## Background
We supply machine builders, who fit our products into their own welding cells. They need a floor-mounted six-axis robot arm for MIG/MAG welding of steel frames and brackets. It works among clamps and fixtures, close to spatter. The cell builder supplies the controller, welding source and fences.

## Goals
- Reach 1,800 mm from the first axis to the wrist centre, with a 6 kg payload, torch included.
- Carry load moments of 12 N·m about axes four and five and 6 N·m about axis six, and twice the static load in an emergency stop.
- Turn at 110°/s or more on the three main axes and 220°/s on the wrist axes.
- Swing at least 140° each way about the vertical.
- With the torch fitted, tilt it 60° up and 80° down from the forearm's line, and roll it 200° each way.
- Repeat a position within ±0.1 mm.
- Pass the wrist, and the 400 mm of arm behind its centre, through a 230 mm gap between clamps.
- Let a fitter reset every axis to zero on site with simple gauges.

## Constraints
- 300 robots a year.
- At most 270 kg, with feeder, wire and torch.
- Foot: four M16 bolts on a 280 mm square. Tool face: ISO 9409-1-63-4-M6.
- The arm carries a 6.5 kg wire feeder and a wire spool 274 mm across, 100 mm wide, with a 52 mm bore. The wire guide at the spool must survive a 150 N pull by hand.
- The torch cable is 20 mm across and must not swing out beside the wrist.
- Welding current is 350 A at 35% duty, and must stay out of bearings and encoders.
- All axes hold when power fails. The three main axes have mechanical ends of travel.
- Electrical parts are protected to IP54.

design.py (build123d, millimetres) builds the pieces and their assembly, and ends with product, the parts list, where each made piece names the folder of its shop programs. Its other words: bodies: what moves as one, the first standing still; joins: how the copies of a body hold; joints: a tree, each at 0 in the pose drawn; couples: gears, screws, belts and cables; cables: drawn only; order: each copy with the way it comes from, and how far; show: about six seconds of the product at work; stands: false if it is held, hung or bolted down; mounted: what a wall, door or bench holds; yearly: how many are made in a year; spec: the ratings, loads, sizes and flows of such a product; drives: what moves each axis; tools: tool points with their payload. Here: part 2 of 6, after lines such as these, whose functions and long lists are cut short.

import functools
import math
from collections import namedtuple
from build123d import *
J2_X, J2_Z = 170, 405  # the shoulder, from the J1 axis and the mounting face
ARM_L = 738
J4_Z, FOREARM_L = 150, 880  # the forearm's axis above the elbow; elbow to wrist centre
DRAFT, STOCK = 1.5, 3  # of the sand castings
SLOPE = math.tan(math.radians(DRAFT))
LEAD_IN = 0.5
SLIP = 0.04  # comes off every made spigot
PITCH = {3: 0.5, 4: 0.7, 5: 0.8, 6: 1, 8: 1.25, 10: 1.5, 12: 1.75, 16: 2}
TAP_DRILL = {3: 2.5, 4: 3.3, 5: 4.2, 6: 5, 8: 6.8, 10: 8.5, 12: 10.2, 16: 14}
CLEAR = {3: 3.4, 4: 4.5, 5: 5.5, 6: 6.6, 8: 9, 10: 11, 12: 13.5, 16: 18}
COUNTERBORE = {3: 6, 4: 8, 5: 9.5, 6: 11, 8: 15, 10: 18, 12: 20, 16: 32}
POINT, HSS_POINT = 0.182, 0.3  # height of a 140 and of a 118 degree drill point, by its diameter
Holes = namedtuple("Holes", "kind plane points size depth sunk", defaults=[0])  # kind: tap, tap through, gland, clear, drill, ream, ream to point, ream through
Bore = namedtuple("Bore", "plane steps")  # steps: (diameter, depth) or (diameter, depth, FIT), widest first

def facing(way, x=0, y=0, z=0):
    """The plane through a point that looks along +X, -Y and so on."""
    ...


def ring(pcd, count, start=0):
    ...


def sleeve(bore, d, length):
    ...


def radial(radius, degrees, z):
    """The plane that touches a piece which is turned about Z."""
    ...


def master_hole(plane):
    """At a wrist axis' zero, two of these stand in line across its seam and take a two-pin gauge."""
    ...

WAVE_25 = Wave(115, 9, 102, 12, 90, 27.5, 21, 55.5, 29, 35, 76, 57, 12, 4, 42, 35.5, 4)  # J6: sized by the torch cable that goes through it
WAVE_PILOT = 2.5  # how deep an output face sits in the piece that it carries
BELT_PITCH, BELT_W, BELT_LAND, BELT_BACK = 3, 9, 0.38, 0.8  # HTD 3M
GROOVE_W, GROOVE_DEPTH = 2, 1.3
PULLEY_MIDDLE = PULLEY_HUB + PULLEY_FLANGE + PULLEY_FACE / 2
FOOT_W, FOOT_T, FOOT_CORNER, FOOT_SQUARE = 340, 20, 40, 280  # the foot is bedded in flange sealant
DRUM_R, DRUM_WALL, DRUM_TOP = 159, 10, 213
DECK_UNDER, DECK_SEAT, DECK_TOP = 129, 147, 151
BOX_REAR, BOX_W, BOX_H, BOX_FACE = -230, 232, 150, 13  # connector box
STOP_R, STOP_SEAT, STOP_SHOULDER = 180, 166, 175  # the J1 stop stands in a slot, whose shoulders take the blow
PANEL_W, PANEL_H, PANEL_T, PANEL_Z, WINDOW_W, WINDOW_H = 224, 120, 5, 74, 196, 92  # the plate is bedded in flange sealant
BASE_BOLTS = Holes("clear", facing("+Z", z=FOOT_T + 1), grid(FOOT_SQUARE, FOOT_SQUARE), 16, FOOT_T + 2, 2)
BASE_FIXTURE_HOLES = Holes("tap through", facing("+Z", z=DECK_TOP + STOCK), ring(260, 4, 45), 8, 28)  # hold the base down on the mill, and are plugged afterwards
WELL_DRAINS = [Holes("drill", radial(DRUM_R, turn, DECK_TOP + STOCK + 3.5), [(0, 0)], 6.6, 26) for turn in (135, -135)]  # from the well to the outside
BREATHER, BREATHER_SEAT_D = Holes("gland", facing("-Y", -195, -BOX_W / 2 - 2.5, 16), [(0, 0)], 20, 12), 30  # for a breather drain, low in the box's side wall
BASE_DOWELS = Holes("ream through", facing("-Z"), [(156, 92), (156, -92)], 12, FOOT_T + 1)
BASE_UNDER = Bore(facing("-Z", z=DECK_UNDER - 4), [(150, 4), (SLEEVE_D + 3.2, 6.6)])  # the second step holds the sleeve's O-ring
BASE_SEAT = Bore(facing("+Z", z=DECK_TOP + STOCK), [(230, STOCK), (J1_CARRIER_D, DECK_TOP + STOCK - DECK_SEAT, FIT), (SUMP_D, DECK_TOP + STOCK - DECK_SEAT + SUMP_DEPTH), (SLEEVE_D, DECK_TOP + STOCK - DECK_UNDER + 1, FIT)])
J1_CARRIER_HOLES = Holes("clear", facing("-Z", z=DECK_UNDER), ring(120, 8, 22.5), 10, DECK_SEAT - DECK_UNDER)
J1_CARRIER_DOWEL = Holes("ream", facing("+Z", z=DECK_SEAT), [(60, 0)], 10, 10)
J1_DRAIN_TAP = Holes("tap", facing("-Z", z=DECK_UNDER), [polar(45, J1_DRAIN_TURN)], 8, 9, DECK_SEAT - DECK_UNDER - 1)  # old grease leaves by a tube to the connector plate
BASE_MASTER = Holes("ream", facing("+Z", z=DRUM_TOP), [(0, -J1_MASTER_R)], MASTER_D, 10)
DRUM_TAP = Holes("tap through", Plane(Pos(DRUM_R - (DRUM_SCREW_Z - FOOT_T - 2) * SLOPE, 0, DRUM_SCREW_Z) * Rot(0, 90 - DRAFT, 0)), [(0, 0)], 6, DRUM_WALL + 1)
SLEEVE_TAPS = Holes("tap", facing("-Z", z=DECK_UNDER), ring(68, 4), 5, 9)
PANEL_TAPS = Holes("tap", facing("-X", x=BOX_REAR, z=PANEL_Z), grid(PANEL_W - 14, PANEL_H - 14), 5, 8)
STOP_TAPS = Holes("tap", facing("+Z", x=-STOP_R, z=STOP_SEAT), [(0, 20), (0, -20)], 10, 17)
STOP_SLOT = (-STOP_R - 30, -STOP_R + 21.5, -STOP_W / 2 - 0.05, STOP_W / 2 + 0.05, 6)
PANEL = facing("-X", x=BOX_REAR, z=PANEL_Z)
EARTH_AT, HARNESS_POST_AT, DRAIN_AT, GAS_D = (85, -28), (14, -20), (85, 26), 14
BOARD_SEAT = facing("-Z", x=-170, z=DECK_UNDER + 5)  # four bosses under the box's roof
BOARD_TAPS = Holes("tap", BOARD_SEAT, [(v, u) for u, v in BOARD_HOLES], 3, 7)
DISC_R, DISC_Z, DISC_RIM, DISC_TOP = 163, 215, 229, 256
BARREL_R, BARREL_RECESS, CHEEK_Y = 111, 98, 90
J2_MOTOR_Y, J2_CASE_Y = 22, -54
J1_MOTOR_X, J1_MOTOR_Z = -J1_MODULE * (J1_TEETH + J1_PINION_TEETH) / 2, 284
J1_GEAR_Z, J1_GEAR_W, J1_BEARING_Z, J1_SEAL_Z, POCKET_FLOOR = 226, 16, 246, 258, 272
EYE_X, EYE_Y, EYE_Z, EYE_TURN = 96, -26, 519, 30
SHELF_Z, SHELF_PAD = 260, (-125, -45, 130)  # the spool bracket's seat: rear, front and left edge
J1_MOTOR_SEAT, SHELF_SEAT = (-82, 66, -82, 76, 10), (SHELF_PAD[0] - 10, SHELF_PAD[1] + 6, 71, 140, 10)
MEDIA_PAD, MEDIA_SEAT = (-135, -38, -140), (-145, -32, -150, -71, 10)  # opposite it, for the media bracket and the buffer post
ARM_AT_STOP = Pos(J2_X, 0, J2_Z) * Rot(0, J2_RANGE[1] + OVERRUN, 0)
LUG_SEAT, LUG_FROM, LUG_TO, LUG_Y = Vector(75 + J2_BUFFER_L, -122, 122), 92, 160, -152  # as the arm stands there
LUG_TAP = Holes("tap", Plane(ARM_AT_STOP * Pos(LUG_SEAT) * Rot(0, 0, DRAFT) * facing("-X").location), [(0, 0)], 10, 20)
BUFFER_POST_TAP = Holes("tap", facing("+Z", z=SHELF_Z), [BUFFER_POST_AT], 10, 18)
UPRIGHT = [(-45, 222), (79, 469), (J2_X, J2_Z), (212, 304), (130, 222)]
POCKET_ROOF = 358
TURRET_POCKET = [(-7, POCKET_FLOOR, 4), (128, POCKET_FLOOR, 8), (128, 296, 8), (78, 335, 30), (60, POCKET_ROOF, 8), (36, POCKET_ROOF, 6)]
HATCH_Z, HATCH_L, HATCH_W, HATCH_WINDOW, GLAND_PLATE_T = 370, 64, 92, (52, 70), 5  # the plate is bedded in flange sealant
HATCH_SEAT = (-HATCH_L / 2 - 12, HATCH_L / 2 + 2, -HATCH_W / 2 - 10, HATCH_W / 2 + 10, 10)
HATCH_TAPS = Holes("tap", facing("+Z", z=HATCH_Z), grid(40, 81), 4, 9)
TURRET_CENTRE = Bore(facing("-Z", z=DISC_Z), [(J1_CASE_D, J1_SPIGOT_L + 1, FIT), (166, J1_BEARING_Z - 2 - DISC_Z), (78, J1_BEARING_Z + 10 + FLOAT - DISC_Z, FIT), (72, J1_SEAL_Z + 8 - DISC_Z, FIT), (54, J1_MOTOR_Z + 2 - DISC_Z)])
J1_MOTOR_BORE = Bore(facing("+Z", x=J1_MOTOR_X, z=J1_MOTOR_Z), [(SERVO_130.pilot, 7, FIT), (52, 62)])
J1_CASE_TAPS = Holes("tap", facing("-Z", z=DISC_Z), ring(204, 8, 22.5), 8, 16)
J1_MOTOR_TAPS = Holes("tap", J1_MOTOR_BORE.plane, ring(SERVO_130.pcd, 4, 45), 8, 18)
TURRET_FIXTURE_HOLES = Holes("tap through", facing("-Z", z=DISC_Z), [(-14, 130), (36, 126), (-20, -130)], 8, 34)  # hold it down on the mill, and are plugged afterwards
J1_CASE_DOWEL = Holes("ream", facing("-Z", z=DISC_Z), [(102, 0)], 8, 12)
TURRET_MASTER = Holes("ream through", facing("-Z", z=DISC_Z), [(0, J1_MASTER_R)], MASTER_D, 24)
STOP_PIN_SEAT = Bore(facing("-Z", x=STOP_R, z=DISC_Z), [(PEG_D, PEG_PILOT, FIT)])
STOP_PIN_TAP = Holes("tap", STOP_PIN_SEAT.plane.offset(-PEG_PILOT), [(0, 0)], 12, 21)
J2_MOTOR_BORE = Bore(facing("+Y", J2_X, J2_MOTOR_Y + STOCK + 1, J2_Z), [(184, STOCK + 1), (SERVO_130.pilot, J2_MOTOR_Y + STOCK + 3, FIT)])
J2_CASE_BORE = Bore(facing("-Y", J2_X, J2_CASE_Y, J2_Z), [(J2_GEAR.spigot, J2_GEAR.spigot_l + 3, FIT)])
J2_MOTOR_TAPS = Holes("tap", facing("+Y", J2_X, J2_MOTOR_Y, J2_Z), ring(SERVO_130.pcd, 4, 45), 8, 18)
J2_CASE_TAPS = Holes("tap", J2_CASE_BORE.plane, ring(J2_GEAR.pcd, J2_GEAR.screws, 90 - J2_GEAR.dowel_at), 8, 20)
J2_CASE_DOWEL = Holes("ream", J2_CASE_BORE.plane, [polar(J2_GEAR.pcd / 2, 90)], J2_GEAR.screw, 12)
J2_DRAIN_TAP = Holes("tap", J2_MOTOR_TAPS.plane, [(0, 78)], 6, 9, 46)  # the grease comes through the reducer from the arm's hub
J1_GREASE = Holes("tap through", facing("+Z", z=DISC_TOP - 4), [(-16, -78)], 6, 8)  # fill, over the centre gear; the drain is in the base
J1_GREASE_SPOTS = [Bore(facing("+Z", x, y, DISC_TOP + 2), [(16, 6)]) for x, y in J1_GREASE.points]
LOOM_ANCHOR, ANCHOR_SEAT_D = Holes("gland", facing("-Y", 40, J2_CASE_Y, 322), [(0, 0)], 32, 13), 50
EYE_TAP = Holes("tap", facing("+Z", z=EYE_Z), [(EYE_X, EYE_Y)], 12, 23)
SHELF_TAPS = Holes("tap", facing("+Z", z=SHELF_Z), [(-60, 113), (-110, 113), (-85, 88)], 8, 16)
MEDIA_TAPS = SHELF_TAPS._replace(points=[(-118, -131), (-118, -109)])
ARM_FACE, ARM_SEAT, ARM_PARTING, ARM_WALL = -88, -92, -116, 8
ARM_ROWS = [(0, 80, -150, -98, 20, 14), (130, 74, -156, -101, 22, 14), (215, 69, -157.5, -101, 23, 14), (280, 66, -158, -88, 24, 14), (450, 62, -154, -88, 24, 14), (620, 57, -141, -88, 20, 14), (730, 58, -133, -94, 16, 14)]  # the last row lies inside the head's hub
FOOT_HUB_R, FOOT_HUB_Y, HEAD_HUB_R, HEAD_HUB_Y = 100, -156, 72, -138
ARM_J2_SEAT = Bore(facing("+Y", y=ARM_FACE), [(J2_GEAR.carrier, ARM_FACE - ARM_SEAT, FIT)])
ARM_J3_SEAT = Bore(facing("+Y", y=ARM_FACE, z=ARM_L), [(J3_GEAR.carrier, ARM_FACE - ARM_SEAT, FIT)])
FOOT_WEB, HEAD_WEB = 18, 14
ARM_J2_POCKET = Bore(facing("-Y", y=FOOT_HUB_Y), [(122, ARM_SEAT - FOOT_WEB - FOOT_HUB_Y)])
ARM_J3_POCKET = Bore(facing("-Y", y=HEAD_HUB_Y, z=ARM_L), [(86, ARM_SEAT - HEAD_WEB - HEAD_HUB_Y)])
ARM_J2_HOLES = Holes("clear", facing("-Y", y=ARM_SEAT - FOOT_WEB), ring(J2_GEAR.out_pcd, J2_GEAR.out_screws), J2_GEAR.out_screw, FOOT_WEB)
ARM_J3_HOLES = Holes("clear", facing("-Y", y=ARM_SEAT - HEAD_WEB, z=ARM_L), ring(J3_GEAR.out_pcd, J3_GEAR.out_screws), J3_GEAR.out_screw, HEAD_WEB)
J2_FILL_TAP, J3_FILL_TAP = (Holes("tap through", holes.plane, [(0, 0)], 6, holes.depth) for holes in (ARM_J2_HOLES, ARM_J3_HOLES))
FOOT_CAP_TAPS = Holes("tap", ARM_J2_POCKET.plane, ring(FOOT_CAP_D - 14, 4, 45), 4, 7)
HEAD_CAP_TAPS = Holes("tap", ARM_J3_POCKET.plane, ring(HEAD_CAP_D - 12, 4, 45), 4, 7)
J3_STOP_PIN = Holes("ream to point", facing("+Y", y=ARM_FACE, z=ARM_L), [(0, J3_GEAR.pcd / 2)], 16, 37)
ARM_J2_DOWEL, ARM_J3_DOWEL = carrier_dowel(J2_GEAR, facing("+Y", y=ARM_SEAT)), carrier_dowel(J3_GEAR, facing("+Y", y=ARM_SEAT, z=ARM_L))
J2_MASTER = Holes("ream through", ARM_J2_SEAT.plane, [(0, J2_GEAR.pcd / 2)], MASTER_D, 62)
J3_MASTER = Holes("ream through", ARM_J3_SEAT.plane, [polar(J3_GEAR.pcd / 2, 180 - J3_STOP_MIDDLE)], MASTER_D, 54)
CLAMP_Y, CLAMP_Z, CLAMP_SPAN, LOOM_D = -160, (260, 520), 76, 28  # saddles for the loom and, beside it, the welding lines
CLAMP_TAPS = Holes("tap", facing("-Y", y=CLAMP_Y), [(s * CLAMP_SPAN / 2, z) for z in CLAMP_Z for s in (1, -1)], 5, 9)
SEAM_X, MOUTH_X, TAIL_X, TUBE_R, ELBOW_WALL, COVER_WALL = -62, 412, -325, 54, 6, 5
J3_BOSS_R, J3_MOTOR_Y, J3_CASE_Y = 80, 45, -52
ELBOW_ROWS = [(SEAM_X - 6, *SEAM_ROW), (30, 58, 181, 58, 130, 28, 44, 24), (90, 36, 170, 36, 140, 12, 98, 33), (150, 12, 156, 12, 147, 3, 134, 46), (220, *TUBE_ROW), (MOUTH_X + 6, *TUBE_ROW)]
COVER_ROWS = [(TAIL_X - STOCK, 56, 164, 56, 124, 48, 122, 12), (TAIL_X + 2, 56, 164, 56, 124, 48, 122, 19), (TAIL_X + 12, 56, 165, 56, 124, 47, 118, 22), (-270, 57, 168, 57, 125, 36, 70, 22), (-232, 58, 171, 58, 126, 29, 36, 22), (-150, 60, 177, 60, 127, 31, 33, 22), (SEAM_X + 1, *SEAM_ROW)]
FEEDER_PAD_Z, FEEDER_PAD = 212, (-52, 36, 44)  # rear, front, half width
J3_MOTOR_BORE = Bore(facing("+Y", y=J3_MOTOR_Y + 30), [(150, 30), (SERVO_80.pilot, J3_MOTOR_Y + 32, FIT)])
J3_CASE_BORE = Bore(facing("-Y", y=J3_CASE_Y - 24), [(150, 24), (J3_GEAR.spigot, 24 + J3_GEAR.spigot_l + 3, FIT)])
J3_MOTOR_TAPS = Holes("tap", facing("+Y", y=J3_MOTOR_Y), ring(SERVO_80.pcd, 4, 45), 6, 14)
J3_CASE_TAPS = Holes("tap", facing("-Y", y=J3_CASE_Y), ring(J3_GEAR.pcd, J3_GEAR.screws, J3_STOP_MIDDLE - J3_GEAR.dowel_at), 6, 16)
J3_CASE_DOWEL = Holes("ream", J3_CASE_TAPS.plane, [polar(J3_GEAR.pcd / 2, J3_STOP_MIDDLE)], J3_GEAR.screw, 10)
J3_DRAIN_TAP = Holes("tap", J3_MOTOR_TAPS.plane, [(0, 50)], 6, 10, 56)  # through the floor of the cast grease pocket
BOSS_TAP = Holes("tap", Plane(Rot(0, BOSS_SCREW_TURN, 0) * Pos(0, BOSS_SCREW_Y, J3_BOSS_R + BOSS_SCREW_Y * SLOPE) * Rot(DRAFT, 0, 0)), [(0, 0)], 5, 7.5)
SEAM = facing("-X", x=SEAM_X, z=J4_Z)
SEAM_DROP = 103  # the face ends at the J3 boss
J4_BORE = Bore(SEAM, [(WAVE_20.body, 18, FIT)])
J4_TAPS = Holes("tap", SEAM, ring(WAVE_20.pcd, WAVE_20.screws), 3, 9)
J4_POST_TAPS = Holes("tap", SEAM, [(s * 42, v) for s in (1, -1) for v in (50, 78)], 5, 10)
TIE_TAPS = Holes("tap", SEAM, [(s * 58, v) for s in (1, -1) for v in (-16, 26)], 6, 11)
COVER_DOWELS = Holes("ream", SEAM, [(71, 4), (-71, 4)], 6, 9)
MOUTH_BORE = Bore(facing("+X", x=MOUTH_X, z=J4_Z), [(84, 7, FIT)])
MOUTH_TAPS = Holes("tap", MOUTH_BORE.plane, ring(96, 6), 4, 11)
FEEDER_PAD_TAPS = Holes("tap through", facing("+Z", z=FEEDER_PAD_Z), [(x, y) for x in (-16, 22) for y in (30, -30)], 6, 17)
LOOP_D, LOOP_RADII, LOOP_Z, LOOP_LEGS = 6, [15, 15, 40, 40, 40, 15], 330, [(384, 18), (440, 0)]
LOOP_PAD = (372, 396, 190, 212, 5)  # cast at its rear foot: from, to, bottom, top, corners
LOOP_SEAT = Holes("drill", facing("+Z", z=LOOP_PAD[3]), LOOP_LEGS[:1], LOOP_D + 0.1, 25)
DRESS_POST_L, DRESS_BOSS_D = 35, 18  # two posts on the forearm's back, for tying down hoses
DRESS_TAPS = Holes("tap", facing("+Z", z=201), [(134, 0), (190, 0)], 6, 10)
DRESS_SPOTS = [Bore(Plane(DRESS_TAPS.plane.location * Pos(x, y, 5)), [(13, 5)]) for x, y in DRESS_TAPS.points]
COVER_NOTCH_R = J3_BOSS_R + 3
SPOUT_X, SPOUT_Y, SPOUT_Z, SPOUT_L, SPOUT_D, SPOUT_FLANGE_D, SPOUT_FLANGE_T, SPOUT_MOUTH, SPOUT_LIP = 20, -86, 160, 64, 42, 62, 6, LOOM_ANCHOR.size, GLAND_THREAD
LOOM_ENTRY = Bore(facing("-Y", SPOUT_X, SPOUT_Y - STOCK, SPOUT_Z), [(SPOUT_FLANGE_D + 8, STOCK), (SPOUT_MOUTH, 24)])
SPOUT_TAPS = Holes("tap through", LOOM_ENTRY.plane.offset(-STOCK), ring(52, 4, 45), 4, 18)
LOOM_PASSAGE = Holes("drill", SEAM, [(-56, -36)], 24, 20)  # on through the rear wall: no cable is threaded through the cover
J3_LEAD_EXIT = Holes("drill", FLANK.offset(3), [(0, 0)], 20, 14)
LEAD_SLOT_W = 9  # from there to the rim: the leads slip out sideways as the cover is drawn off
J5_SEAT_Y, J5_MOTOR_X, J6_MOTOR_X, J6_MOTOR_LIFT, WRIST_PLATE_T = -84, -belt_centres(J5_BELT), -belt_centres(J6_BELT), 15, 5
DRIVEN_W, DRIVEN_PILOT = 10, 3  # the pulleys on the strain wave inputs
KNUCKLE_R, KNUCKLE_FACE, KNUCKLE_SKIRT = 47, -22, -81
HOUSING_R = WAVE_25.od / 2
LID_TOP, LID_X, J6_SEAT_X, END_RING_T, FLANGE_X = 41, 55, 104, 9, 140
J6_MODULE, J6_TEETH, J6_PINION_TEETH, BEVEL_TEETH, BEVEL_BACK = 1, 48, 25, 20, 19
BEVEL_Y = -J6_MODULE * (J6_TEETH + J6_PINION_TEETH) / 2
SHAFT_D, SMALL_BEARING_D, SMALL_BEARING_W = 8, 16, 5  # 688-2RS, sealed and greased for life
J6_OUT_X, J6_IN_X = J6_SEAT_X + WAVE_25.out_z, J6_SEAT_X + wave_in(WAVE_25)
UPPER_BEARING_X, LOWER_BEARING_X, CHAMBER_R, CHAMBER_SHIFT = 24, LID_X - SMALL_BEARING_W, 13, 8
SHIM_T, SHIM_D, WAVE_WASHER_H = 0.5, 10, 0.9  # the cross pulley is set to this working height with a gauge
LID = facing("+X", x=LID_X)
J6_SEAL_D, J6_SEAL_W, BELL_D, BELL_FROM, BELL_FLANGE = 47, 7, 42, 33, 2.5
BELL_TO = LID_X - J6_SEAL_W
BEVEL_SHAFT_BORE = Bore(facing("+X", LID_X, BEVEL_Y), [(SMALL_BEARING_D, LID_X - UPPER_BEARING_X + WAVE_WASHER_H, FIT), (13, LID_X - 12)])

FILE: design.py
RETAINER_T, RETAINER_BORE, RETAINER_R, RETAINER_EAR_R, RETAINER_SCREWS = 2, 13, 10, 4, [(0, 17.5), (0, -17.5)]  # captive on the pinion, behind its bearings
RETAINER_TAPS = Holes("tap", BEVEL_SHAFT_BORE.plane, RETAINER_SCREWS, 3, 8)
KNUCKLE_MASTER = master_hole(facing("+Z", y=-58, z=KNUCKLE_R))
LID_TAPS = Holes("tap", LID, ring(WAVE_25.pcd, 6, 15), 4, 9)
LID_DOWELS = Holes("ream", LID, ring(WAVE_25.pcd, 2, 90), 4, 6)
HOUSING_L = J6_SEAT_X - LID_X  # the gears in it run in grease: both its faces, and the tool flange's seat, are bedded in flange sealant
HOUSING_PROFILE = [(WAVE_25.body / 2, 0), (HOUSING_R, 0, -0.5), (HOUSING_R, HOUSING_L, -0.3), (WAVE_25.body / 2, HOUSING_L, -0.5)]
HOUSING_HOLES = Holes("clear", Plane.XY.offset(HOUSING_L), LID_TAPS.points, 4, HOUSING_L, HOUSING_L - 28)
HOUSING_TAPS = Holes("tap", HOUSING_HOLES.plane, ring(WAVE_25.pcd, WAVE_25.screws), WAVE_25.screw, 13)
HOUSING_MASTER = master_hole(radial(HOUSING_R, 180, 26))
END_RING_PROFILE = [(WAVE_25.body / 2 + 0.05, 0, -0.5), (HOUSING_R, 0, -0.3), (HOUSING_R, END_RING_T, -1), (WAVE_25.body / 2 + 0.05, END_RING_T)]
END_RING_HOLES = Holes("clear", Plane.XY.offset(END_RING_T), HOUSING_TAPS.points, WAVE_25.screw, END_RING_T, 4.5)
HOUSING_DOWELS = LID_DOWELS._replace(plane=facing("-Z"), depth=7)
PINION_POCKET = Bore(facing("-Z", x=BEVEL_Y), [(29, 18)])
J6_GEAR_W = 8
J6_GEAR_PROFILE = [(WAVE_25.bore / 2, 0), (WAVE_25.in_d / 2, 0), (WAVE_25.in_d / 2, -2.5, -0.3), (22.5, -2.5), (22.5, 0), (J6_MODULE * (J6_TEETH + 2) / 2, 0), (J6_MODULE * (J6_TEETH + 2) / 2, J6_GEAR_W), (WAVE_25.bore / 2, J6_GEAR_W)]
J6_GEAR_HOLES = Holes("clear", Plane.XY.offset(J6_GEAR_W), ring(WAVE_25.in_pcd, 6), 3, J6_GEAR_W)
BEVEL_FRONT = 8  # a mitre gear's front face, from the axes' crossing
J6_PINION_FROM, J6_PINION_TO = J6_IN_X - J6_GEAR_W - 0.5, J6_IN_X + 0.5
PINION_SEAT_D, SLIDING_D, RELIEF_D = SHAFT_D + 0.006, SHAFT_D - 0.01, SHAFT_D - 0.1  # k5 in the pinion's bearings; g6 where gears, pulley and the cross shaft's bearings slide on
PINION_STEPS = [(SLIDING_D, BEVEL_FRONT, UPPER_BEARING_X - 0.5), (PINION_SEAT_D, UPPER_BEARING_X - 0.5, UPPER_BEARING_X + SMALL_BEARING_W + 0.5), (RELIEF_D, UPPER_BEARING_X + SMALL_BEARING_W + 0.5, LOWER_BEARING_X - 0.5), (PINION_SEAT_D, LOWER_BEARING_X - 0.5, LID_X)]  # diameter, from, to
PINION_HEAD = [(5.2, LID_X), (5.2, J6_PINION_FROM), (J6_MODULE * (J6_PINION_TEETH + 2) / 2, J6_PINION_FROM), (J6_MODULE * (J6_PINION_TEETH + 2) / 2, J6_PINION_TO), (0, J6_PINION_TO)]
J6_PINION_PROFILE = [(0, BEVEL_FRONT), (SLIDING_D / 2, BEVEL_FRONT, -0.5), *[(d / 2, z) for d, *ends in PINION_STEPS for z in ends][1:], *PINION_HEAD]
FLAT_DEPTH, MITRE_HUB_R = 0.5, 7
PARALLEL_KEY_B = 2  # width
PARALLEL_KEY_H = 2  # height
PARALLEL_KEY_L = 8  # length over the round ends
PARALLEL_KEY_CHAMFER = 0.2  # chamfer of the long edges
KEYSEAT_DEPTH, KEYWAY_DEPTH = 1.2, 1  # DIN 6885
MITRE_KEY_Z, CROSS_PULLEY_KEY_Z = 13.5, 99  # from the axes' crossing
KEY_SIDE = facing("-X", x=-SHAFT_D / 2)
KEYSEAT_FLOOR = KEY_SIDE.offset(-KEYSEAT_DEPTH).location * Rot(0, 0, 90)
PINION_KEYS, CROSS_KEYS = [MITRE_KEY_Z], [z - BEVEL_FRONT for z in (MITRE_KEY_Z, CROSS_PULLEY_KEY_Z)]
MITRE_TAP = Holes("tap through", facing("+X", x=MITRE_HUB_R, z=15.5), [(0, 0)], 3, MITRE_HUB_R - SHAFT_D / 2 + 0.5)
BEARING_SPACER_PROFILE = sleeve(SHAFT_D + 0.1, 10.4, LOWER_BEARING_X - UPPER_BEARING_X - SMALL_BEARING_W)  # between the inner rings
GEAR_SPACER_PROFILE = sleeve(SHAFT_D + 0.1, 10.4, UPPER_BEARING_X - BEVEL_BACK)  # takes the mitre gear's thrust to the bearings
CROSS_SHAFT_L = 97
CROSS_NECK_Z = DRIVEN_W / 2 + WAVE_WASHER_H + PULLEY_MIDDLE - J6_MOTOR_LIFT
CROSS_SHAFT_PROFILE = [(0, 0), (SLIDING_D / 2, 0, -0.5), (SLIDING_D / 2, CROSS_SHAFT_L, -0.5), (0, CROSS_SHAFT_L)]
FLANGE_R, FLANGE_PCD, RECESS_D, RECESS_DEPTH = 40, 63, 40, 6
FLANGE_T, OUTPUT_TURN = FLANGE_X - J6_OUT_X, 15
J6_LINER_D, J6_BORE, TORCH_CABLE_D, STEM_D = 28, 26, 20, 14  # the insulated torch cable goes through, with the sensor's two cores in its jacket; its 34 sleeve ends in the bell
# The liner is pressed into the flange by a collar, up to a shoulder, and its free end runs in the bell, which leads the cable in clear of its edge
COLLAR_D, COLLAR_PRESS, COLLAR_FROM, COLLAR_TO = 40, 0.04, 2, 7  # from the reducer's output face
J6_LINER_FROM, BELL_THROAT, BELL_FLARE = 42.5, 24, 8
FLANGE_PROFILE = [(J6_BORE / 2, COLLAR_TO), (COLLAR_D / 2, COLLAR_TO), (COLLAR_D / 2, 0, -0.5), (WAVE_25.out_d / 2, 0), (WAVE_25.out_d / 2, -WAVE_PILOT, -0.5), (FLANGE_R, -WAVE_PILOT, -0.3), (FLANGE_R, FLANGE_T, -0.5), (RECESS_D / 2, FLANGE_T, -0.5), (RECESS_D / 2, FLANGE_T - RECESS_DEPTH), (J6_BORE / 2, FLANGE_T - RECESS_DEPTH)]
FLANGE_HOLES = Holes("clear", Plane.XY.offset(FLANGE_T), [p for k, p in enumerate(ring(WAVE_25.out_pcd, WAVE_25.out_screws, OUTPUT_TURN)) if k % 3 != 1], WAVE_25.out_screw, FLANGE_T, FLANGE_T - 9)
FLANGE_TAPS = Holes("tap through", FLANGE_HOLES.plane, ring(FLANGE_PCD, 4, 45), 6, FLANGE_T)
FLANGE_DOWEL = Holes("ream", FLANGE_HOLES.plane, [(FLANGE_PCD / 2, 0)], 6, 7)
FLANGE_MASTER = master_hole(radial(FLANGE_R, 180, FLANGE_T / 2))
J6_LINER_L, COLLAR_Z = (J6_OUT_X + z - J6_LINER_FROM for z in (COLLAR_TO, COLLAR_FROM))
J6_LINER_R, COLLAR_R = J6_LINER_D / 2 - SLIP, (COLLAR_D + COLLAR_PRESS) / 2
J6_LINER_PROFILE = [(J6_BORE / 2, 0), (J6_LINER_R, 0, -0.5), (J6_LINER_R, COLLAR_Z), (COLLAR_R, COLLAR_Z), (COLLAR_R, J6_LINER_L, -0.5), (J6_BORE / 2, J6_LINER_L)]
BELL_PROFILE = [(BELL_THROAT / 2, BELL_FROM, BELL_FLARE), ((BELL_D - SLIP) / 2, BELL_FROM), ((BELL_D - SLIP) / 2, BELL_TO - BELL_FLANGE), (J6_SEAL_D / 2 - 0.1, BELL_TO - BELL_FLANGE), (J6_SEAL_D / 2 - 0.1, BELL_TO),
                (J6_LINER_D / 2 + SLIP / 2, BELL_TO, -0.5), (J6_LINER_D / 2 + SLIP / 2, J6_LINER_FROM - 0.5), (BELL_THROAT / 2, J6_LINER_FROM - 0.5, -0.5)]
NECK_D, NECK_STRAIGHT, NECK_BEND, NECK_ANGLE, NOZZLE_L = 16, 282, 60, 30, 60

# ---------------------------------------------------------------- feeder, spool and mast
# The bracket is earthed and the feeder may be live: no part of the bracket comes nearer to it than the insulators are high, and its stiffening lip stands on the far side
BRACKET_T, BRACKET_FROM, BRACKET_TO, BRACKET_FAR, BRACKET_NEAR, BRACKET_LIP, BRACKET_BEND = 5, -256, 36, -70, 79, 30, 5
BRACKET_ROOT = BRACKET_FAR + BRACKET_T + BRACKET_BEND
INSULATOR_H, INSULATOR_D, INSULATOR_THREAD = 16, 25, 8  # stud and insert are moulded in apart: no screw carries the welding voltage
FEEDER_KNOB_AT = (-114, 292)
FEEDER_FEET = [(x, y) for x in (-195, -70) for y in (-28, 52)]
FEEDER_Z = FEEDER_PAD_Z + BRACKET_T + INSULATOR_H
FEEDER_FROM, FEEDER_TO, FEEDER_BACK, FEEDER_FRONT, FEEDER_LOW, FEEDER_TOP = -220, -26, 36, 95, 248, 423
WIRE_Y, WIRE_Z, ROLL_X = 60, 336, (-160, -88)
SPOOL_D, SPOOL_W, SPOOL_BORE, SPOOL_CORE, SPOOL_GAP = 274, 100, 52, 150, 12  # bore and drive pin to EN ISO 544
SPOOL_Z, SPOOL_TURN, HOLDER_AT = 406, 15, (-221, 137)
SHELF_T, SHELF_BEND, HOLDER_R, HOLDER_FRONT = 8, 18, 45, 100  # behind the spool
HOLDER = Pos(*HOLDER_AT, SHELF_Z) * Rot(0, 0, SPOOL_TURN)  # the upright's outer face, at the shelf's underside
SPINDLE_HOLES = ring(56, 4, 45)
MAST_T, MAST_W, MAST_Z, MAST_LEAN = 8, 32, 895, 8
MAST_BEND = 18  # the least for this steel
FITTING_AHEAD, FITTING_OUT, FITTING_D = 91, 86, 16  # over the coil's outer half, where the J3 motor passes well clear of the conduit
SHELF_OUTLINE = [(-252, 73, 8), (-45, 73, 8), (-45, 128, 8)]
# The welder's hoses hang outside the base and plug into a bracket on the turret's far side, so no welding current goes through J1
MEDIA_T, MEDIA_BEND, MEDIA_W, MEDIA_L, MEDIA_H, MEDIA_Z = 5, 5, 100, 46, 62, 38
MEDIA = Pos(-150, -150, SHELF_Z) * Rot(0, 0, 90)  # the upright's outer face, at the floor's underside
MEDIA_PORTS = {"Welding socket": (-26, 24), "Gas inlet": (7, GAS_D), "Feeder socket": (33, 16)}  # place along the upright, thread


# ================================================================ sketches and features
def segments(points, closed=True):
    """Lines and arcs (start, end, middle or None) through corners (u, v) or (u, v, radius); a negative radius is a chamfer."""
    ends = []
    for k, corner in enumerate(points):
        here, size = Vector(*corner[:2]), corner[2] if len(corner) > 2 else 0
        if not size:
            ends.append((here, here, None))
            continue
        back, on = ((Vector(*points[j % len(points)][:2]) - here).normalized() for j in (k - 1, k + 1))
        half = math.acos(back.dot(on)) / 2
        leg = size / math.tan(half) if size > 0 else -size
        ends.append((here + back * leg, here + on * leg, here + (back + on).normalized() * (size / math.sin(half) - size) if size > 0 else None))
    links = [(a[1], b[0], None) for a, b in zip(ends, ends[1:] + ends[:1])]
    path = [part for pair in zip(ends, links) for part in pair][: None if closed else -1]
    return [(a, b, middle) for a, b, middle in path if (b - a).length > 1e-6]


def outline(points, plane=Plane.XY):
    with BuildSketch(plane) as sketch:
        with BuildLine():
            for a, b, middle in segments(points):
                Line(a, b) if middle is None else ThreePointArc(a, middle, b)
        make_face()
    return sketch.sketch


def section_plane(plane):
    """The plane that holds the radius and the axis of what is turned about the normal of another."""
    return Plane(plane.origin, plane.x_dir, -plane.y_dir)


def turned(profile, plane=Plane.XY, mode=Mode.ADD):
    """Revolves (radius, height) corners about the plane's normal."""
    revolve(outline(profile, section_plane(plane)), Axis(plane.origin, plane.z_dir), mode=mode)


def rod(d, low, high, plane=Plane.XY, mode=Mode.ADD):
    with Locations(plane.offset(min(low, high))):
        Cylinder(d / 2, abs(high - low), align=(Align.CENTER, Align.CENTER, Align.MIN), mode=mode)


def prism(points, plane, amount, mode=Mode.ADD, taper=0):
    extrude(outline(points, plane), amount=abs(amount), dir=plane.z_dir * math.copysign(1, amount), taper=taper, mode=mode)


def rectangle(u0, u1, v0, v1, radius=0):
    return [(u0, v0, radius), (u1, v0, radius), (u1, v1, radius), (u0, v1, radius)]


def slot(u0, u1, radius):
    return rectangle(u0 - radius, u1 + radius, -radius, radius, radius)


def drafted(points, near, far):
    """A side view (x, z) drawn out to both sides of the parting y = 0, with draft."""
    for reach in (near, far):
        if reach:
            prism(points, Plane.XZ, -reach, taper=DRAFT)


def drum(radius, low, high, plane, rounds=(0, 0)):
    """A cylinder that lies in the parting z = 0, with round edges, and draft on its ends."""
    fall = (radius + 1) * SLOPE
    with BuildPart() as body:
        turned([(0, low - 0.2), (radius, low - 0.2, rounds[0]), (radius, high + 0.2, rounds[1]), (0, high + 0.2)], plane)
        side = Plane(plane.origin, plane.z_dir, plane.z_dir.cross(Vector(0, 0, 1))).offset(-radius - 1)
        prism([(low, 0), (low + fall, -radius - 1), (high - fall, -radius - 1), (high, 0), (high - fall, radius + 1), (low + fall, radius + 1)], side, 2 * radius + 2, Mode.INTERSECT)
    return body.part


def drill_depth(holes):
    """How deep the drill's full diameter goes. In a tapped hole, sunk is the depth of a passage behind the thread."""
    if holes.kind == "tap":
        return holes.sunk or holes.depth + 2.5 * PITCH[holes.size]
    return holes.depth + (holes.kind == "ream")


def hole_profile(holes):
    size, depth, deep = holes.size, holes.depth, drill_depth(holes)
    if holes.kind == "tap":
        wall = [(size / 2, 0), (size / 2, -depth), (TAP_DRILL[size] / 2, -depth), (TAP_DRILL[size] / 2, -deep)]
        return [(0, 0), *wall, (0, -deep - POINT * TAP_DRILL[size])]
    if holes.kind == "ream":
        return [(0, 0), (size / 2, 0), (size / 2, -depth), (size / 2 - 0.1, -depth), (size / 2 - 0.1, -deep), (0, -deep - POINT * (size - 0.2))]
    if holes.kind == "ream to point":
        return [(0, 0), (size / 2, 0), (size / 2, -depth), (size / 2 - 0.1, -depth), (0, -depth - HSS_POINT * (size - 0.2))]
    radius = (CLEAR[size] if holes.kind == "clear" else size) / 2
    mouth = [(COUNTERBORE[size] / 2, 0), (COUNTERBORE[size] / 2, -holes.sunk), (radius, -holes.sunk)] if holes.sunk else [(radius, 0)]
    return [(0, 0), *mouth, (radius, -depth), (0, -depth)]


def drilled(*patterns):
    tools = []
    for holes in patterns:
        tool = Solid.revolve(outline(hole_profile(holes), Plane.XZ).face(), 360, Axis.Z)
        tools += [holes.plane.location * Pos(u, v) * tool for u, v in holes.points]
    add(tools, mode=Mode.SUBTRACT)


def bored(*bores):
    """Stepped bores; each fit has a lead-in."""
    for bore in bores:
        profile, top = [(0, 0)], 0
        for d, depth, *fit in bore.steps:
            profile += [(d / 2 + LEAD_IN, -top), (d / 2, -top - LEAD_IN)] if fit else [(d / 2, -top)]
            profile.append((d / 2, -depth))
            top = depth
        turned([*profile, (0, -top)], bore.plane, Mode.SUBTRACT)


def faced(plane, points, stock=12):
    """Takes off what stands above the plane, inside an outline."""
    prism(points, plane, stock, Mode.SUBTRACT)


def flowing(rows, step=14):
    """Rows at even steps, on curves that pass through the given ones and never overshoot them."""
    gaps = [math.hypot(b[0] - a[0], max(abs(v - u) for u, v in zip(a[1:], b[1:]))) for a, b in zip(rows, rows[1:])]
    rates = [[(v - u) / h for u, v in zip(a, b)] for a, b, h in zip(rows, rows[1:], gaps)]
    slopes = [rates[0], *([2 * p * q / (p + q) if p * q > 0 else 0 for p, q in zip(a, b)] for a, b in zip(rates, rates[1:])), rates[-1]]
    count, out = round(sum(gaps) / step), []
    for i in range(count + 1):
        s, k = i * sum(gaps) / count, 0
        while k < len(gaps) - 1 and s > gaps[k]:
            s, k = s - gaps[k], k + 1
        t, h = s / gaps[k], gaps[k]
        out.append([(1 + 2 * t) * (1 - t) ** 2 * a + t * (1 - t) ** 2 * h * p + t * t * (3 - 2 * t) * b + t * t * (t - 1) * h * q for a, b, p, q in zip(rows[k], rows[k + 1], slopes[k], slopes[k + 1])])
    return out


def band(corners, plane, spans=24):
    """The outline drawn tight round corner circles (u, v, radius), with draft to both sides of the parting v = 0."""
    corners = [*corners, (max(u + r + abs(v) * SLOPE for u, v, r in corners), 0, 0), (min(u - r - abs(v) * SLOPE for u, v, r in corners), 0, 0)]
    sides = [(math.cos(a), math.sin(a)) for a in (k * math.pi / 360 for k in range(720))]
    sides = [(c, s, max(u * c + v * s + r for u, v, r in corners)) for c, s in sides]

    def point(angle):
        c, s = math.cos(angle), math.sin(angle)
        reach = min(far / (c * nc + s * ns) for nc, ns, far in sides if c * nc + s * ns > 0.1)
        return plane.from_local_coords((reach * c, reach * s))

    halves = []
    for start in (0, math.pi):
        points = [point(start + math.pi * k / spans) for k in range(spans + 1)]
        ways = [(point(start + math.pi * (k + 0.4) / spans) - point(start + math.pi * k / spans)) * 2.5 for k in (0, spans - 0.4)]
        halves.append(Edge.make_spline(points, ways, parameters=list(range(spans + 1)), scale=False))
    return Wire(halves)


def elbow_body(rows, wall=0, floor=0, step=14, start=-math.inf):
    """The elbow's skin along X, or with a wall the room in it; the wall keeps its thickness where the belly slopes."""
    wires, rows = [], flowing(rows, step)
    for before, (x, top_y, top_z, side_y, side_z, low_y, low_z, radius), after in zip([rows[0], *rows], rows, [*rows[1:], rows[-1]]):
        if x < start:
            continue
        lift = wall * (math.hypot(1, (after[6] - before[6]) / (after[0] - before[0])) - 1)
        spots = [(top_y, top_z), (side_y, side_z + lift / 2), (low_y, max(low_z + lift, floor + radius - wall))]
        wires.append(band([(z - J4_Z, s * y, radius - wall) for y, z in spots for s in (1, -1)], Plane((x, 0, J4_Z), (0, 0, 1), (-1, 0, 0))))
    return Solid.make_loft(wires)


def arm_body(rows, wall=0):
    """The lower arm's skin along Z, or with a wall the room in it."""
    wires = []
    for z, half, far, near, far_r, near_r in flowing(rows, 30):
        spots = [(half - far_r, far + far_r, far_r), (half - near_r, near - near_r, near_r)]
        wires.append(band([(s * x, y - ARM_PARTING, r - wall) for x, y, r in spots for s in (1, -1)], facing("+Z", y=ARM_PARTING, z=z), 28))
    return Solid.make_loft(wires)


def stadium(profile, x0, x1, mode=Mode.ADD):
    """A (radius, y) profile carried round two centres on the X axis."""
    with BuildPart() as body:
        for x in (x0, x1):
            turned(profile, facing("+Y", x=x))
        both = [*profile[1:-1], *[(-r, *rest) for r, *rest in profile[-2:0:-1]]]
        prism([profile[0], *both[: len(both) // 2], profile[-1], *both[len(both) // 2 :]], Plane((x0, 0, 0), (0, 0, 1), (-1, 0, 0)), x0 - x1)
    add(body.part, mode=mode)


def spur_teeth(module, teeth, plane=Plane.XY):
    """Involute teeth of 20 degrees, with a tooth on +X."""
    pitch_r, pressure = module * teeth / 2, math.radians(20)
    base_r, root_r, tip_r = pitch_r * math.cos(pressure), pitch_r - 1.25 * module, pitch_r + module

    def half_angle(r):
        roll = math.acos(min(base_r / r, 1))
        return (math.pi * module / 2 - backlash(module)) / (2 * pitch_r) + math.tan(pressure) - pressure - math.tan(roll) + roll

    start_r = root_r + 0.3 * module
    flank = [(root_r, half_angle(start_r) + 0.25 * module / root_r), *[(r, half_angle(r)) for r in (start_r, pitch_r, tip_r)]]
    with BuildSketch(plane) as sketch:
        with BuildLine():
            for k in range(teeth):
                rise, fall, next_rise = ([(r * math.cos(t := math.tau * n / teeth + s * a), r * math.sin(t)) for r, a in flank] for n, s in ((k, -1), (k, 1), (k + 1, -1)))
                Line(*rise[:2])
                ThreePointArc(*rise[1:])
                Line(rise[3], fall[3])
                ThreePointArc(*fall[1:])
                Polyline(fall[1], fall[0], next_rise[0])
        make_face()
    return sketch.sketch


def backlash(module):
    return 0.05 * module


def tooth_gaps(module, teeth, low, high):
    with BuildPart() as gaps:
        rod(module * (teeth + 4), low, high)
        extrude(spur_teeth(module, teeth, Plane.XY.offset(low)), amount=high - low, dir=(0, 0, 1), mode=Mode.SUBTRACT)
    add(gaps.part, mode=Mode.SUBTRACT)


def pulley_radius(teeth):
    return teeth * BELT_PITCH / math.tau - BELT_LAND


def belt_grooves(teeth, low, high):
    """HTD 3M grooves, the first on +X."""
    with BuildSketch(Plane.XY.offset(low)) as grooves:
        with PolarLocations(pulley_radius(teeth) - GROOVE_DEPTH + GROOVE_W, teeth):
            SlotOverall(2 * GROOVE_W, GROOVE_W)
    extrude(grooves.sketch, amount=high - low, mode=Mode.SUBTRACT)


def hexagon(flats, low, high, plane=Plane.XY, mode=Mode.ADD):
    prism(ring(flats / math.cos(math.pi / 6), 6), plane.offset(low), high - low, mode)


# ================================================================ castings: the skin with its stock, the cored room, the machined piece
@functools.cache
def base_skin():
    with BuildPart() as skin:
        prism(rectangle(-FOOT_W / 2, FOOT_W / 2, -FOOT_W / 2, FOOT_W / 2, FOOT_CORNER), Plane.XY.offset(-STOCK), FOOT_T + STOCK, taper=DRAFT)
        top_r = DRUM_R - (DRUM_TOP - FOOT_T) * SLOPE
        turned([(0, 0), (DRUM_R + 6, 0), (DRUM_R + 6, FOOT_T - 1), (DRUM_R, FOOT_T + 2, 4), (top_r, DRUM_TOP + STOCK), (0, DRUM_TOP + STOCK)])
        prism(rectangle(BOX_REAR - 6, -100, -BOX_W / 2 - 4, BOX_W / 2 + 4, 10), Plane.XY.offset(-STOCK), BOX_H + STOCK, taper=DRAFT)
        prism(rectangle(-STOP_R - 20, -130, -54, 54, 8), Plane.XY.offset(BOX_H - 1), STOP_SHOULDER - BOX_H + 1, taper=DRAFT)
        well_r = top_r - DRUM_WALL
        turned([(0, DECK_TOP + STOCK), (well_r - 2, DECK_TOP + STOCK, 8), (well_r, DRUM_TOP + STOCK), (0, DRUM_TOP + STOCK)], mode=Mode.SUBTRACT)
    return skin.part


@functools.cache
def base_room():
    with BuildPart() as room:
        inner_r, roof = DRUM_R - DRUM_WALL, DECK_UNDER - STOCK
        turned([(0, -STOCK), (inner_r, -STOCK), (inner_r - roof * SLOPE, roof, 8), (90, roof + 10, 20), (78, roof, 10), (0, roof)])
        prism(rectangle(BOX_REAR + BOX_FACE, -90, -BOX_W / 2 + 8, BOX_W / 2 - 8, 8), Plane.XY.offset(-STOCK), BOX_H - 10 + STOCK, taper=DRAFT)
        prism(rectangle(-WINDOW_W / 2, WINDOW_W / 2, -WINDOW_H / 2, WINDOW_H / 2, 10), PANEL.offset(10), -BOX_FACE - 18)
        for angle in (0, 60, 120, -60, -120):  # ribs under the deck
            prism([(82, 140), (82, roof - 2), (inner_r + 2, 50), (inner_r + 2, 140)], Plane.XZ.rotated((0, 0, angle)).offset(-4), 8, Mode.SUBTRACT)
        for u, v in BOARD_TAPS.points:
            rod(12, STOCK, -10, Plane(BOARD_SEAT.location * Pos(u, v)), Mode.SUBTRACT)
    return room.part


def make_base():
    with BuildPart() as base:
        add(base_skin())
        add(base_room(), mode=Mode.SUBTRACT)
        everywhere = rectangle(-260, 260, -200, 200)
        faced(facing("-Z"), everywhere)
        faced(facing("+Z", z=DRUM_TOP), everywhere)
        faced(PANEL, rectangle(-BOX_W / 2 - 20, BOX_W / 2 + 20, -90, 90))
        rod(BREATHER_SEAT_D, 0, STOCK, BREATHER.plane, Mode.SUBTRACT)
        faced(facing("+Z", z=STOP_SEAT), rectangle(*STOP_SLOT), STOP_SHOULDER - STOP_SEAT)
        for u, v in BOARD_TAPS.points:
            rod(14, 0, STOCK, Plane(BOARD_SEAT.location * Pos(u, v)), Mode.SUBTRACT)
        bored(BASE_SEAT, BASE_UNDER)
        drilled(BASE_FIXTURE_HOLES, *WELL_DRAINS, BREATHER, BASE_BOLTS, BASE_DOWELS, J1_CARRIER_HOLES, J1_CARRIER_DOWEL, J1_DRAIN_TAP, BASE_MASTER, SLEEVE_TAPS, PANEL_TAPS, DRUM_TAP, STOP_TAPS, BOARD_TAPS)
    return base.part


def stop_lug():
    """Seen from the side, at the parting."""
    top, foot = ((ARM_AT_STOP * Pos(LUG_SEAT.X + LUG_SEAT.Y * SLOPE, 0, along)).position for along in (LUG_FROM, LUG_TO))
    return [(60, foot.Z), (foot.X, foot.Z), (top.X, top.Z, 6), (100, top.Z, 10)]

@functools.cache
def turret_skin():
    with BuildPart() as upright:
        with BuildSketch(Plane.XZ) as side:
            with Locations((J2_X, J2_Z)):
                Circle(BARREL_R)
            rear, tangent = UPRIGHT[0], math.hypot(J2_X - UPRIGHT[0][0], J2_Z - UPRIGHT[0][1])
            slope = math.atan2(J2_Z - rear[1], J2_X - rear[0]) + math.asin(BARREL_R / tangent)
            touch = (J2_X - BARREL_R * math.sin(slope), J2_Z + BARREL_R * math.cos(slope))
            Polygon(rear, *UPRIGHT[:0:-1][:-1], touch, align=None)
        extrude(side.sketch, amount=CHEEK_Y, dir=(0, 1, 0), taper=DRAFT)
        extrude(side.sketch, amount=STOCK - J2_CASE_Y, dir=(0, -1, 0), taper=DRAFT)
        fillet(upright.faces().sort_by(Axis.Y)[-1].edges().filter_by(lambda e: e.bounding_box().max.Z > J2_Z), 4)
    with BuildPart() as skin:
        turned([(0, DISC_Z - 7), (DISC_R, DISC_Z - 7), (DISC_R, DISC_RIM, 6), (112, DISC_TOP - 3, 40), (0, DISC_TOP)])
        prism([(0, DISC_Z - 5.5), (170, DISC_Z - 2), (170, 300), (-170, 300), (-170, DISC_Z - 2)], facing("+X", x=-170), 340, Mode.INTERSECT)  # draft
        add(upright.part)
        turned([(0, 228), (51, 228), (51, 234), (39, 250, 30), (11, 326, 6), (0, 328)], facing("+Z", 70, CHEEK_Y - 4))  # gusset
        drafted([(EYE_X - 31, 440), (J2_X, 440), (J2_X, EYE_Z + STOCK, 3), (EYE_X - 24, EYE_Z + STOCK, 9)], 0, J2_CASE_Y + 2)
        with BuildPart() as pad:
            drafted(rectangle(J1_MOTOR_X - 70, J1_MOTOR_X + 92, DISC_Z - 4, J1_MOTOR_Z + 4), 69, -69)
            fillet(pad.edges().filter_by(lambda e: abs(e.center().Y) > 68 and e.bounding_box().size.Z > 50), 16)
        drafted(rectangle(-HATCH_L / 2, HATCH_L / 2 + 8, POCKET_FLOOR, HATCH_Z + STOCK), HATCH_W / 2, -HATCH_W / 2)
        for rear, front, edge in (SHELF_PAD, MEDIA_PAD):
            drafted(rectangle(rear, front, DISC_Z - 5, SHELF_Z + 5, 4), edge, 0)
        drafted(rectangle(130, STOP_R + 24, DISC_Z - 3, DISC_Z + 44, 5), 24, -24)
        drafted(stop_lug(), 0, LUG_Y)
        turned([(0, J2_MOTOR_Y + STOCK), (BARREL_RECESS - 2, J2_MOTOR_Y + STOCK, 3), (BARREL_RECESS, CHEEK_Y), (0, CHEEK_Y)], facing("+Y", J2_X, z=J2_Z), Mode.SUBTRACT)
        turned([(0, 1), (62, 1, 8), (64, 22), (78, 22, 2), (80, 60), (0, 60)], facing("-Y", J2_X, z=J2_Z), Mode.SUBTRACT)
    return skin.part


def hatch_core(low, high):
    with BuildPart() as core:
        drafted(rectangle(-HATCH_WINDOW[0] / 2, HATCH_WINDOW[0] / 2, low, high), HATCH_WINDOW[1] / 2, -HATCH_WINDOW[1] / 2)
    return core.part


@functools.cache
def turret_room():
    with BuildPart() as room:
        drafted(TURRET_POCKET, CHEEK_Y - 11, J2_CASE_Y + 11)
        add(hatch_core(J1_MOTOR_Z, HATCH_Z + STOCK + 1))
        drafted(rectangle(0, 48, 300, POCKET_ROOF + 1), HATCH_WINDOW[1] / 2 - 1, 1 - HATCH_WINDOW[1] / 2)  # leaves no fin between the two
    return room.part


def make_turret():
    with BuildPart() as turret:
        add(turret_skin())
        add(turret_room(), mode=Mode.SUBTRACT)
        faced(facing("-Z", z=DISC_Z), rectangle(-210, 210, -200, 200))
        faced(J1_MOTOR_BORE.plane, rectangle(*J1_MOTOR_SEAT), 6)
        for seat in (SHELF_SEAT, MEDIA_SEAT):
            faced(facing("+Z", z=SHELF_Z), rectangle(*seat), 6)
        faced(facing("+Z", z=EYE_Z), rectangle(60, 190, -70, 20))
        faced(HATCH_TAPS.plane, rectangle(*HATCH_SEAT), 14)
        rod(2 * BARREL_R + 4, 0, STOCK, J2_CASE_BORE.plane, Mode.SUBTRACT)
        bored(TURRET_CENTRE, STOP_PIN_SEAT, J1_MOTOR_BORE, J2_MOTOR_BORE, J2_CASE_BORE, *J1_GREASE_SPOTS)
        rod(ANCHOR_SEAT_D, 0, STOCK, LOOM_ANCHOR.plane, Mode.SUBTRACT)
        drilled(TURRET_FIXTURE_HOLES, J1_CASE_TAPS, J1_MOTOR_TAPS, STOP_PIN_TAP, J2_MOTOR_TAPS, J2_CASE_TAPS, J2_DRAIN_TAP, J1_GREASE, EYE_TAP, SHELF_TAPS, MEDIA_TAPS)
        drilled(J1_CASE_DOWEL, J2_CASE_DOWEL, TURRET_MASTER, LUG_TAP, BUFFER_POST_TAP, HATCH_TAPS, LOOM_ANCHOR)
    return turret.part


def pin_boss(pin, radius, length, stock, mode=Mode.ADD):
    parting = ARM_PARTING - pin.plane.origin.Y
    turned([(0, -length), (radius - 0.8, -length, 3), (radius, parting), (radius - 1, stock), (0, stock)], Plane(pin.plane.location * Pos(*pin.points[0])), mode)


ARM_BOSSES = [(J3_STOP_PIN, 15, 46, 2), (J2_MASTER, 8, 58, 2), (J3_MASTER, 8, 44, 2)]  # radius, length, stock on its face


@functools.cache
def arm_skin():
    with BuildPart() as skin:
        add(arm_body(ARM_ROWS))
        for z, radius, outer in ((0, FOOT_HUB_R, FOOT_HUB_Y), (ARM_L, HEAD_HUB_R, HEAD_HUB_Y)):
            rim = radius - (24 if z == 0 else 15)
            turned([(0, outer - STOCK), (rim, outer - STOCK), (radius - 1, outer + 14, 14), (radius, ARM_PARTING), (radius - 1, ARM_FACE + STOCK), (0, ARM_FACE + STOCK)], facing("+Y", z=z))
        for boss in ARM_BOSSES:
            pin_boss(*boss)
        for z in CLAMP_Z:
            prism(rectangle(-CLAMP_SPAN / 2 - 9, CLAMP_SPAN / 2 + 9, z - 11, z + 11, 8), facing("-Y", y=-138), -138 - CLAMP_Y + 2, taper=DRAFT)
    return skin.part


@functools.cache
def arm_room():
    with BuildPart() as room:
        add(arm_body(ARM_ROWS, ARM_WALL))
        for z, radius, web in ((0, FOOT_HUB_R, FOOT_WEB), (ARM_L, HEAD_HUB_R, HEAD_WEB)):  # the webs stay whole
            rod(2 * radius + 8, -80, ARM_SEAT - web - STOCK, facing("+Y", z=z), Mode.SUBTRACT)
        rod(2 * FOOT_HUB_R - 40, FOOT_HUB_Y + 11, -170, facing("+Y"), Mode.SUBTRACT)
        rod(2 * HEAD_HUB_R - 20, HEAD_HUB_Y + 11, -170, facing("+Y", z=ARM_L), Mode.SUBTRACT)
        for z, radius, outer, web, mouth in ((0, FOOT_HUB_R - 12, FOOT_HUB_Y, FOOT_WEB, 57), (ARM_L, HEAD_HUB_R - 10, HEAD_HUB_Y, HEAD_WEB, 40)):
            floor = ARM_SEAT - web - STOCK
            turned([(0, floor), (radius, floor, 4), (radius - 1, outer + 18, 3), (radius - 12, outer + 11), (mouth, outer + 11), (mouth, outer - STOCK), (0, outer - STOCK)], facing("+Y", z=z))
        for boss in ARM_BOSSES:
            pin_boss(*boss, Mode.SUBTRACT)
        for u, z in CLAMP_TAPS.points:
            rod(16, -CLAMP_Y - 15, -CLAMP_Y, facing("-Y", u, z=z), Mode.SUBTRACT)
    return room.part


def make_lower_arm():
    with BuildPart() as arm:
        add(arm_skin())
        add(arm_room(), mode=Mode.SUBTRACT)
        for bore, radius in ((ARM_J2_SEAT, FOOT_HUB_R + 8), (ARM_J3_SEAT, HEAD_HUB_R + 8), (ARM_J2_POCKET, FOOT_HUB_R - 16), (ARM_J3_POCKET, HEAD_HUB_R - 8)):
            rod(2 * radius + 2, 0, STOCK, bore.plane, Mode.SUBTRACT)
        for z in CLAMP_Z:
            faced(CLAMP_TAPS.plane, rectangle(-60, 60, z - 14, z + 14), STOCK)
        bored(ARM_J2_SEAT, ARM_J3_SEAT, ARM_J2_POCKET, ARM_J3_POCKET)
        drilled(ARM_J2_HOLES, ARM_J3_HOLES, J2_FILL_TAP, J3_FILL_TAP, FOOT_CAP_TAPS, HEAD_CAP_TAPS, J3_STOP_PIN, CLAMP_TAPS, ARM_J2_DOWEL, ARM_J3_DOWEL, J2_MASTER, J3_MASTER)
    return arm.part


@functools.cache
def elbow_skin():
    with BuildPart() as skin:
        add(elbow_body(ELBOW_ROWS))
        rear, front = SEAM_X - 5, MOUTH_X + 5  # draft on the stock of both ends
        prism([(rear, 0), (rear + 3, -100), (front - 3, -100), (front, 0), (front - 3, 100), (rear + 3, 100)], Plane.XY.offset(-20), 260, Mode.INTERSECT)
        turned([(0, J3_CASE_Y - STOCK - 2), (J3_BOSS_R - 1.5, J3_CASE_Y - STOCK - 2, 2), (J3_BOSS_R, 0), (J3_BOSS_R - 1.3, J3_MOTOR_Y + STOCK + 2, 2), (0, J3_MOTOR_Y + STOCK + 2)], facing("+Y"))
        drafted(rectangle(*FEEDER_PAD[:2], 198, FEEDER_PAD_Z + STOCK, 3), FEEDER_PAD[2], -FEEDER_PAD[2])
        drafted(rectangle(*LOOP_PAD), LOOP_LEGS[0][1] + 10, 0)
        turned([(0, -16), (SPOUT_FLANGE_D / 2 + 2.5, -16), (SPOUT_FLANGE_D / 2 + 2, 0), (0, 0)], LOOM_ENTRY.plane)
        turned([(0, 1), (53.5, 1, 3), (55.5, 72), (0, 72)], facing("-Y"), Mode.SUBTRACT)  # grease pocket
    return skin.part


@functools.cache
def elbow_room():
    with BuildPart() as room:
        add(elbow_body(ELBOW_ROWS, ELBOW_WALL, J3_BOSS_R + 6))
        prism(rectangle(SEAM_X + 16, MOUTH_X - 22, -100, 100), Plane.XY, 260, Mode.INTERSECT)
        rod(20, 181, 210, Plane(Pos(*LOOP_LEGS[0])), Mode.SUBTRACT)  # boss for the cable loop
        for x, y in DRESS_TAPS.points:
            rod(DRESS_BOSS_D, 183, 210, Plane(Pos(x, y)), Mode.SUBTRACT)
        rod(70, SEAM_X - 10, MOUTH_X + 10, facing("+X", z=J4_Z))
    return room.part


def make_elbow_housing():
    with BuildPart() as housing:
        add(elbow_skin())
        add(elbow_room(), mode=Mode.SUBTRACT)
        faced(SEAM, rectangle(-100, 100, -70, SEAM_DROP), 8)
        faced(MOUTH_BORE.plane, rectangle(-70, 70, -70, 70))
        faced(FEEDER_PAD_TAPS.plane, rectangle(-70, 60, -60, 60))
        bored(J3_MOTOR_BORE, J3_CASE_BORE, J4_BORE, MOUTH_BORE, LOOM_ENTRY, *DRESS_SPOTS)
        drilled(J3_MOTOR_TAPS, J3_CASE_TAPS, J3_DRAIN_TAP, J4_TAPS, J4_POST_TAPS, TIE_TAPS, COVER_DOWELS, MOUTH_TAPS, FEEDER_PAD_TAPS, LOOP_SEAT, J3_CASE_DOWEL, BOSS_TAP, SPOUT_TAPS, LOOM_PASSAGE, DRESS_TAPS)
    return housing.part


@functools.cache
def cover_skin():
    with BuildPart() as skin:
        add(elbow_body(COVER_ROWS, step=9))
    return skin.part


@functools.cache
def cover_room():
    with BuildPart() as room:
        add(elbow_body(COVER_ROWS, COVER_WALL, step=9, start=TAIL_X + 6))
        rod(2 * COVER_NOTCH_R, -100, 100, facing("+Y"))
        prism(rectangle(0, 32, -LEAD_SLOT_W / 2, LEAD_SLOT_W / 2), J3_LEAD_EXIT.plane, -J3_LEAD_EXIT.depth)
        for u, v in COVER_DOWELS.points:  # lugs for the dowels
            prism(rectangle(u - 9 + 3 * math.copysign(1, u), u + 9 + 3 * math.copysign(1, u), v - 8, v + 8, 5), SEAM.offset(-5), 24, Mode.SUBTRACT)
    return room.part
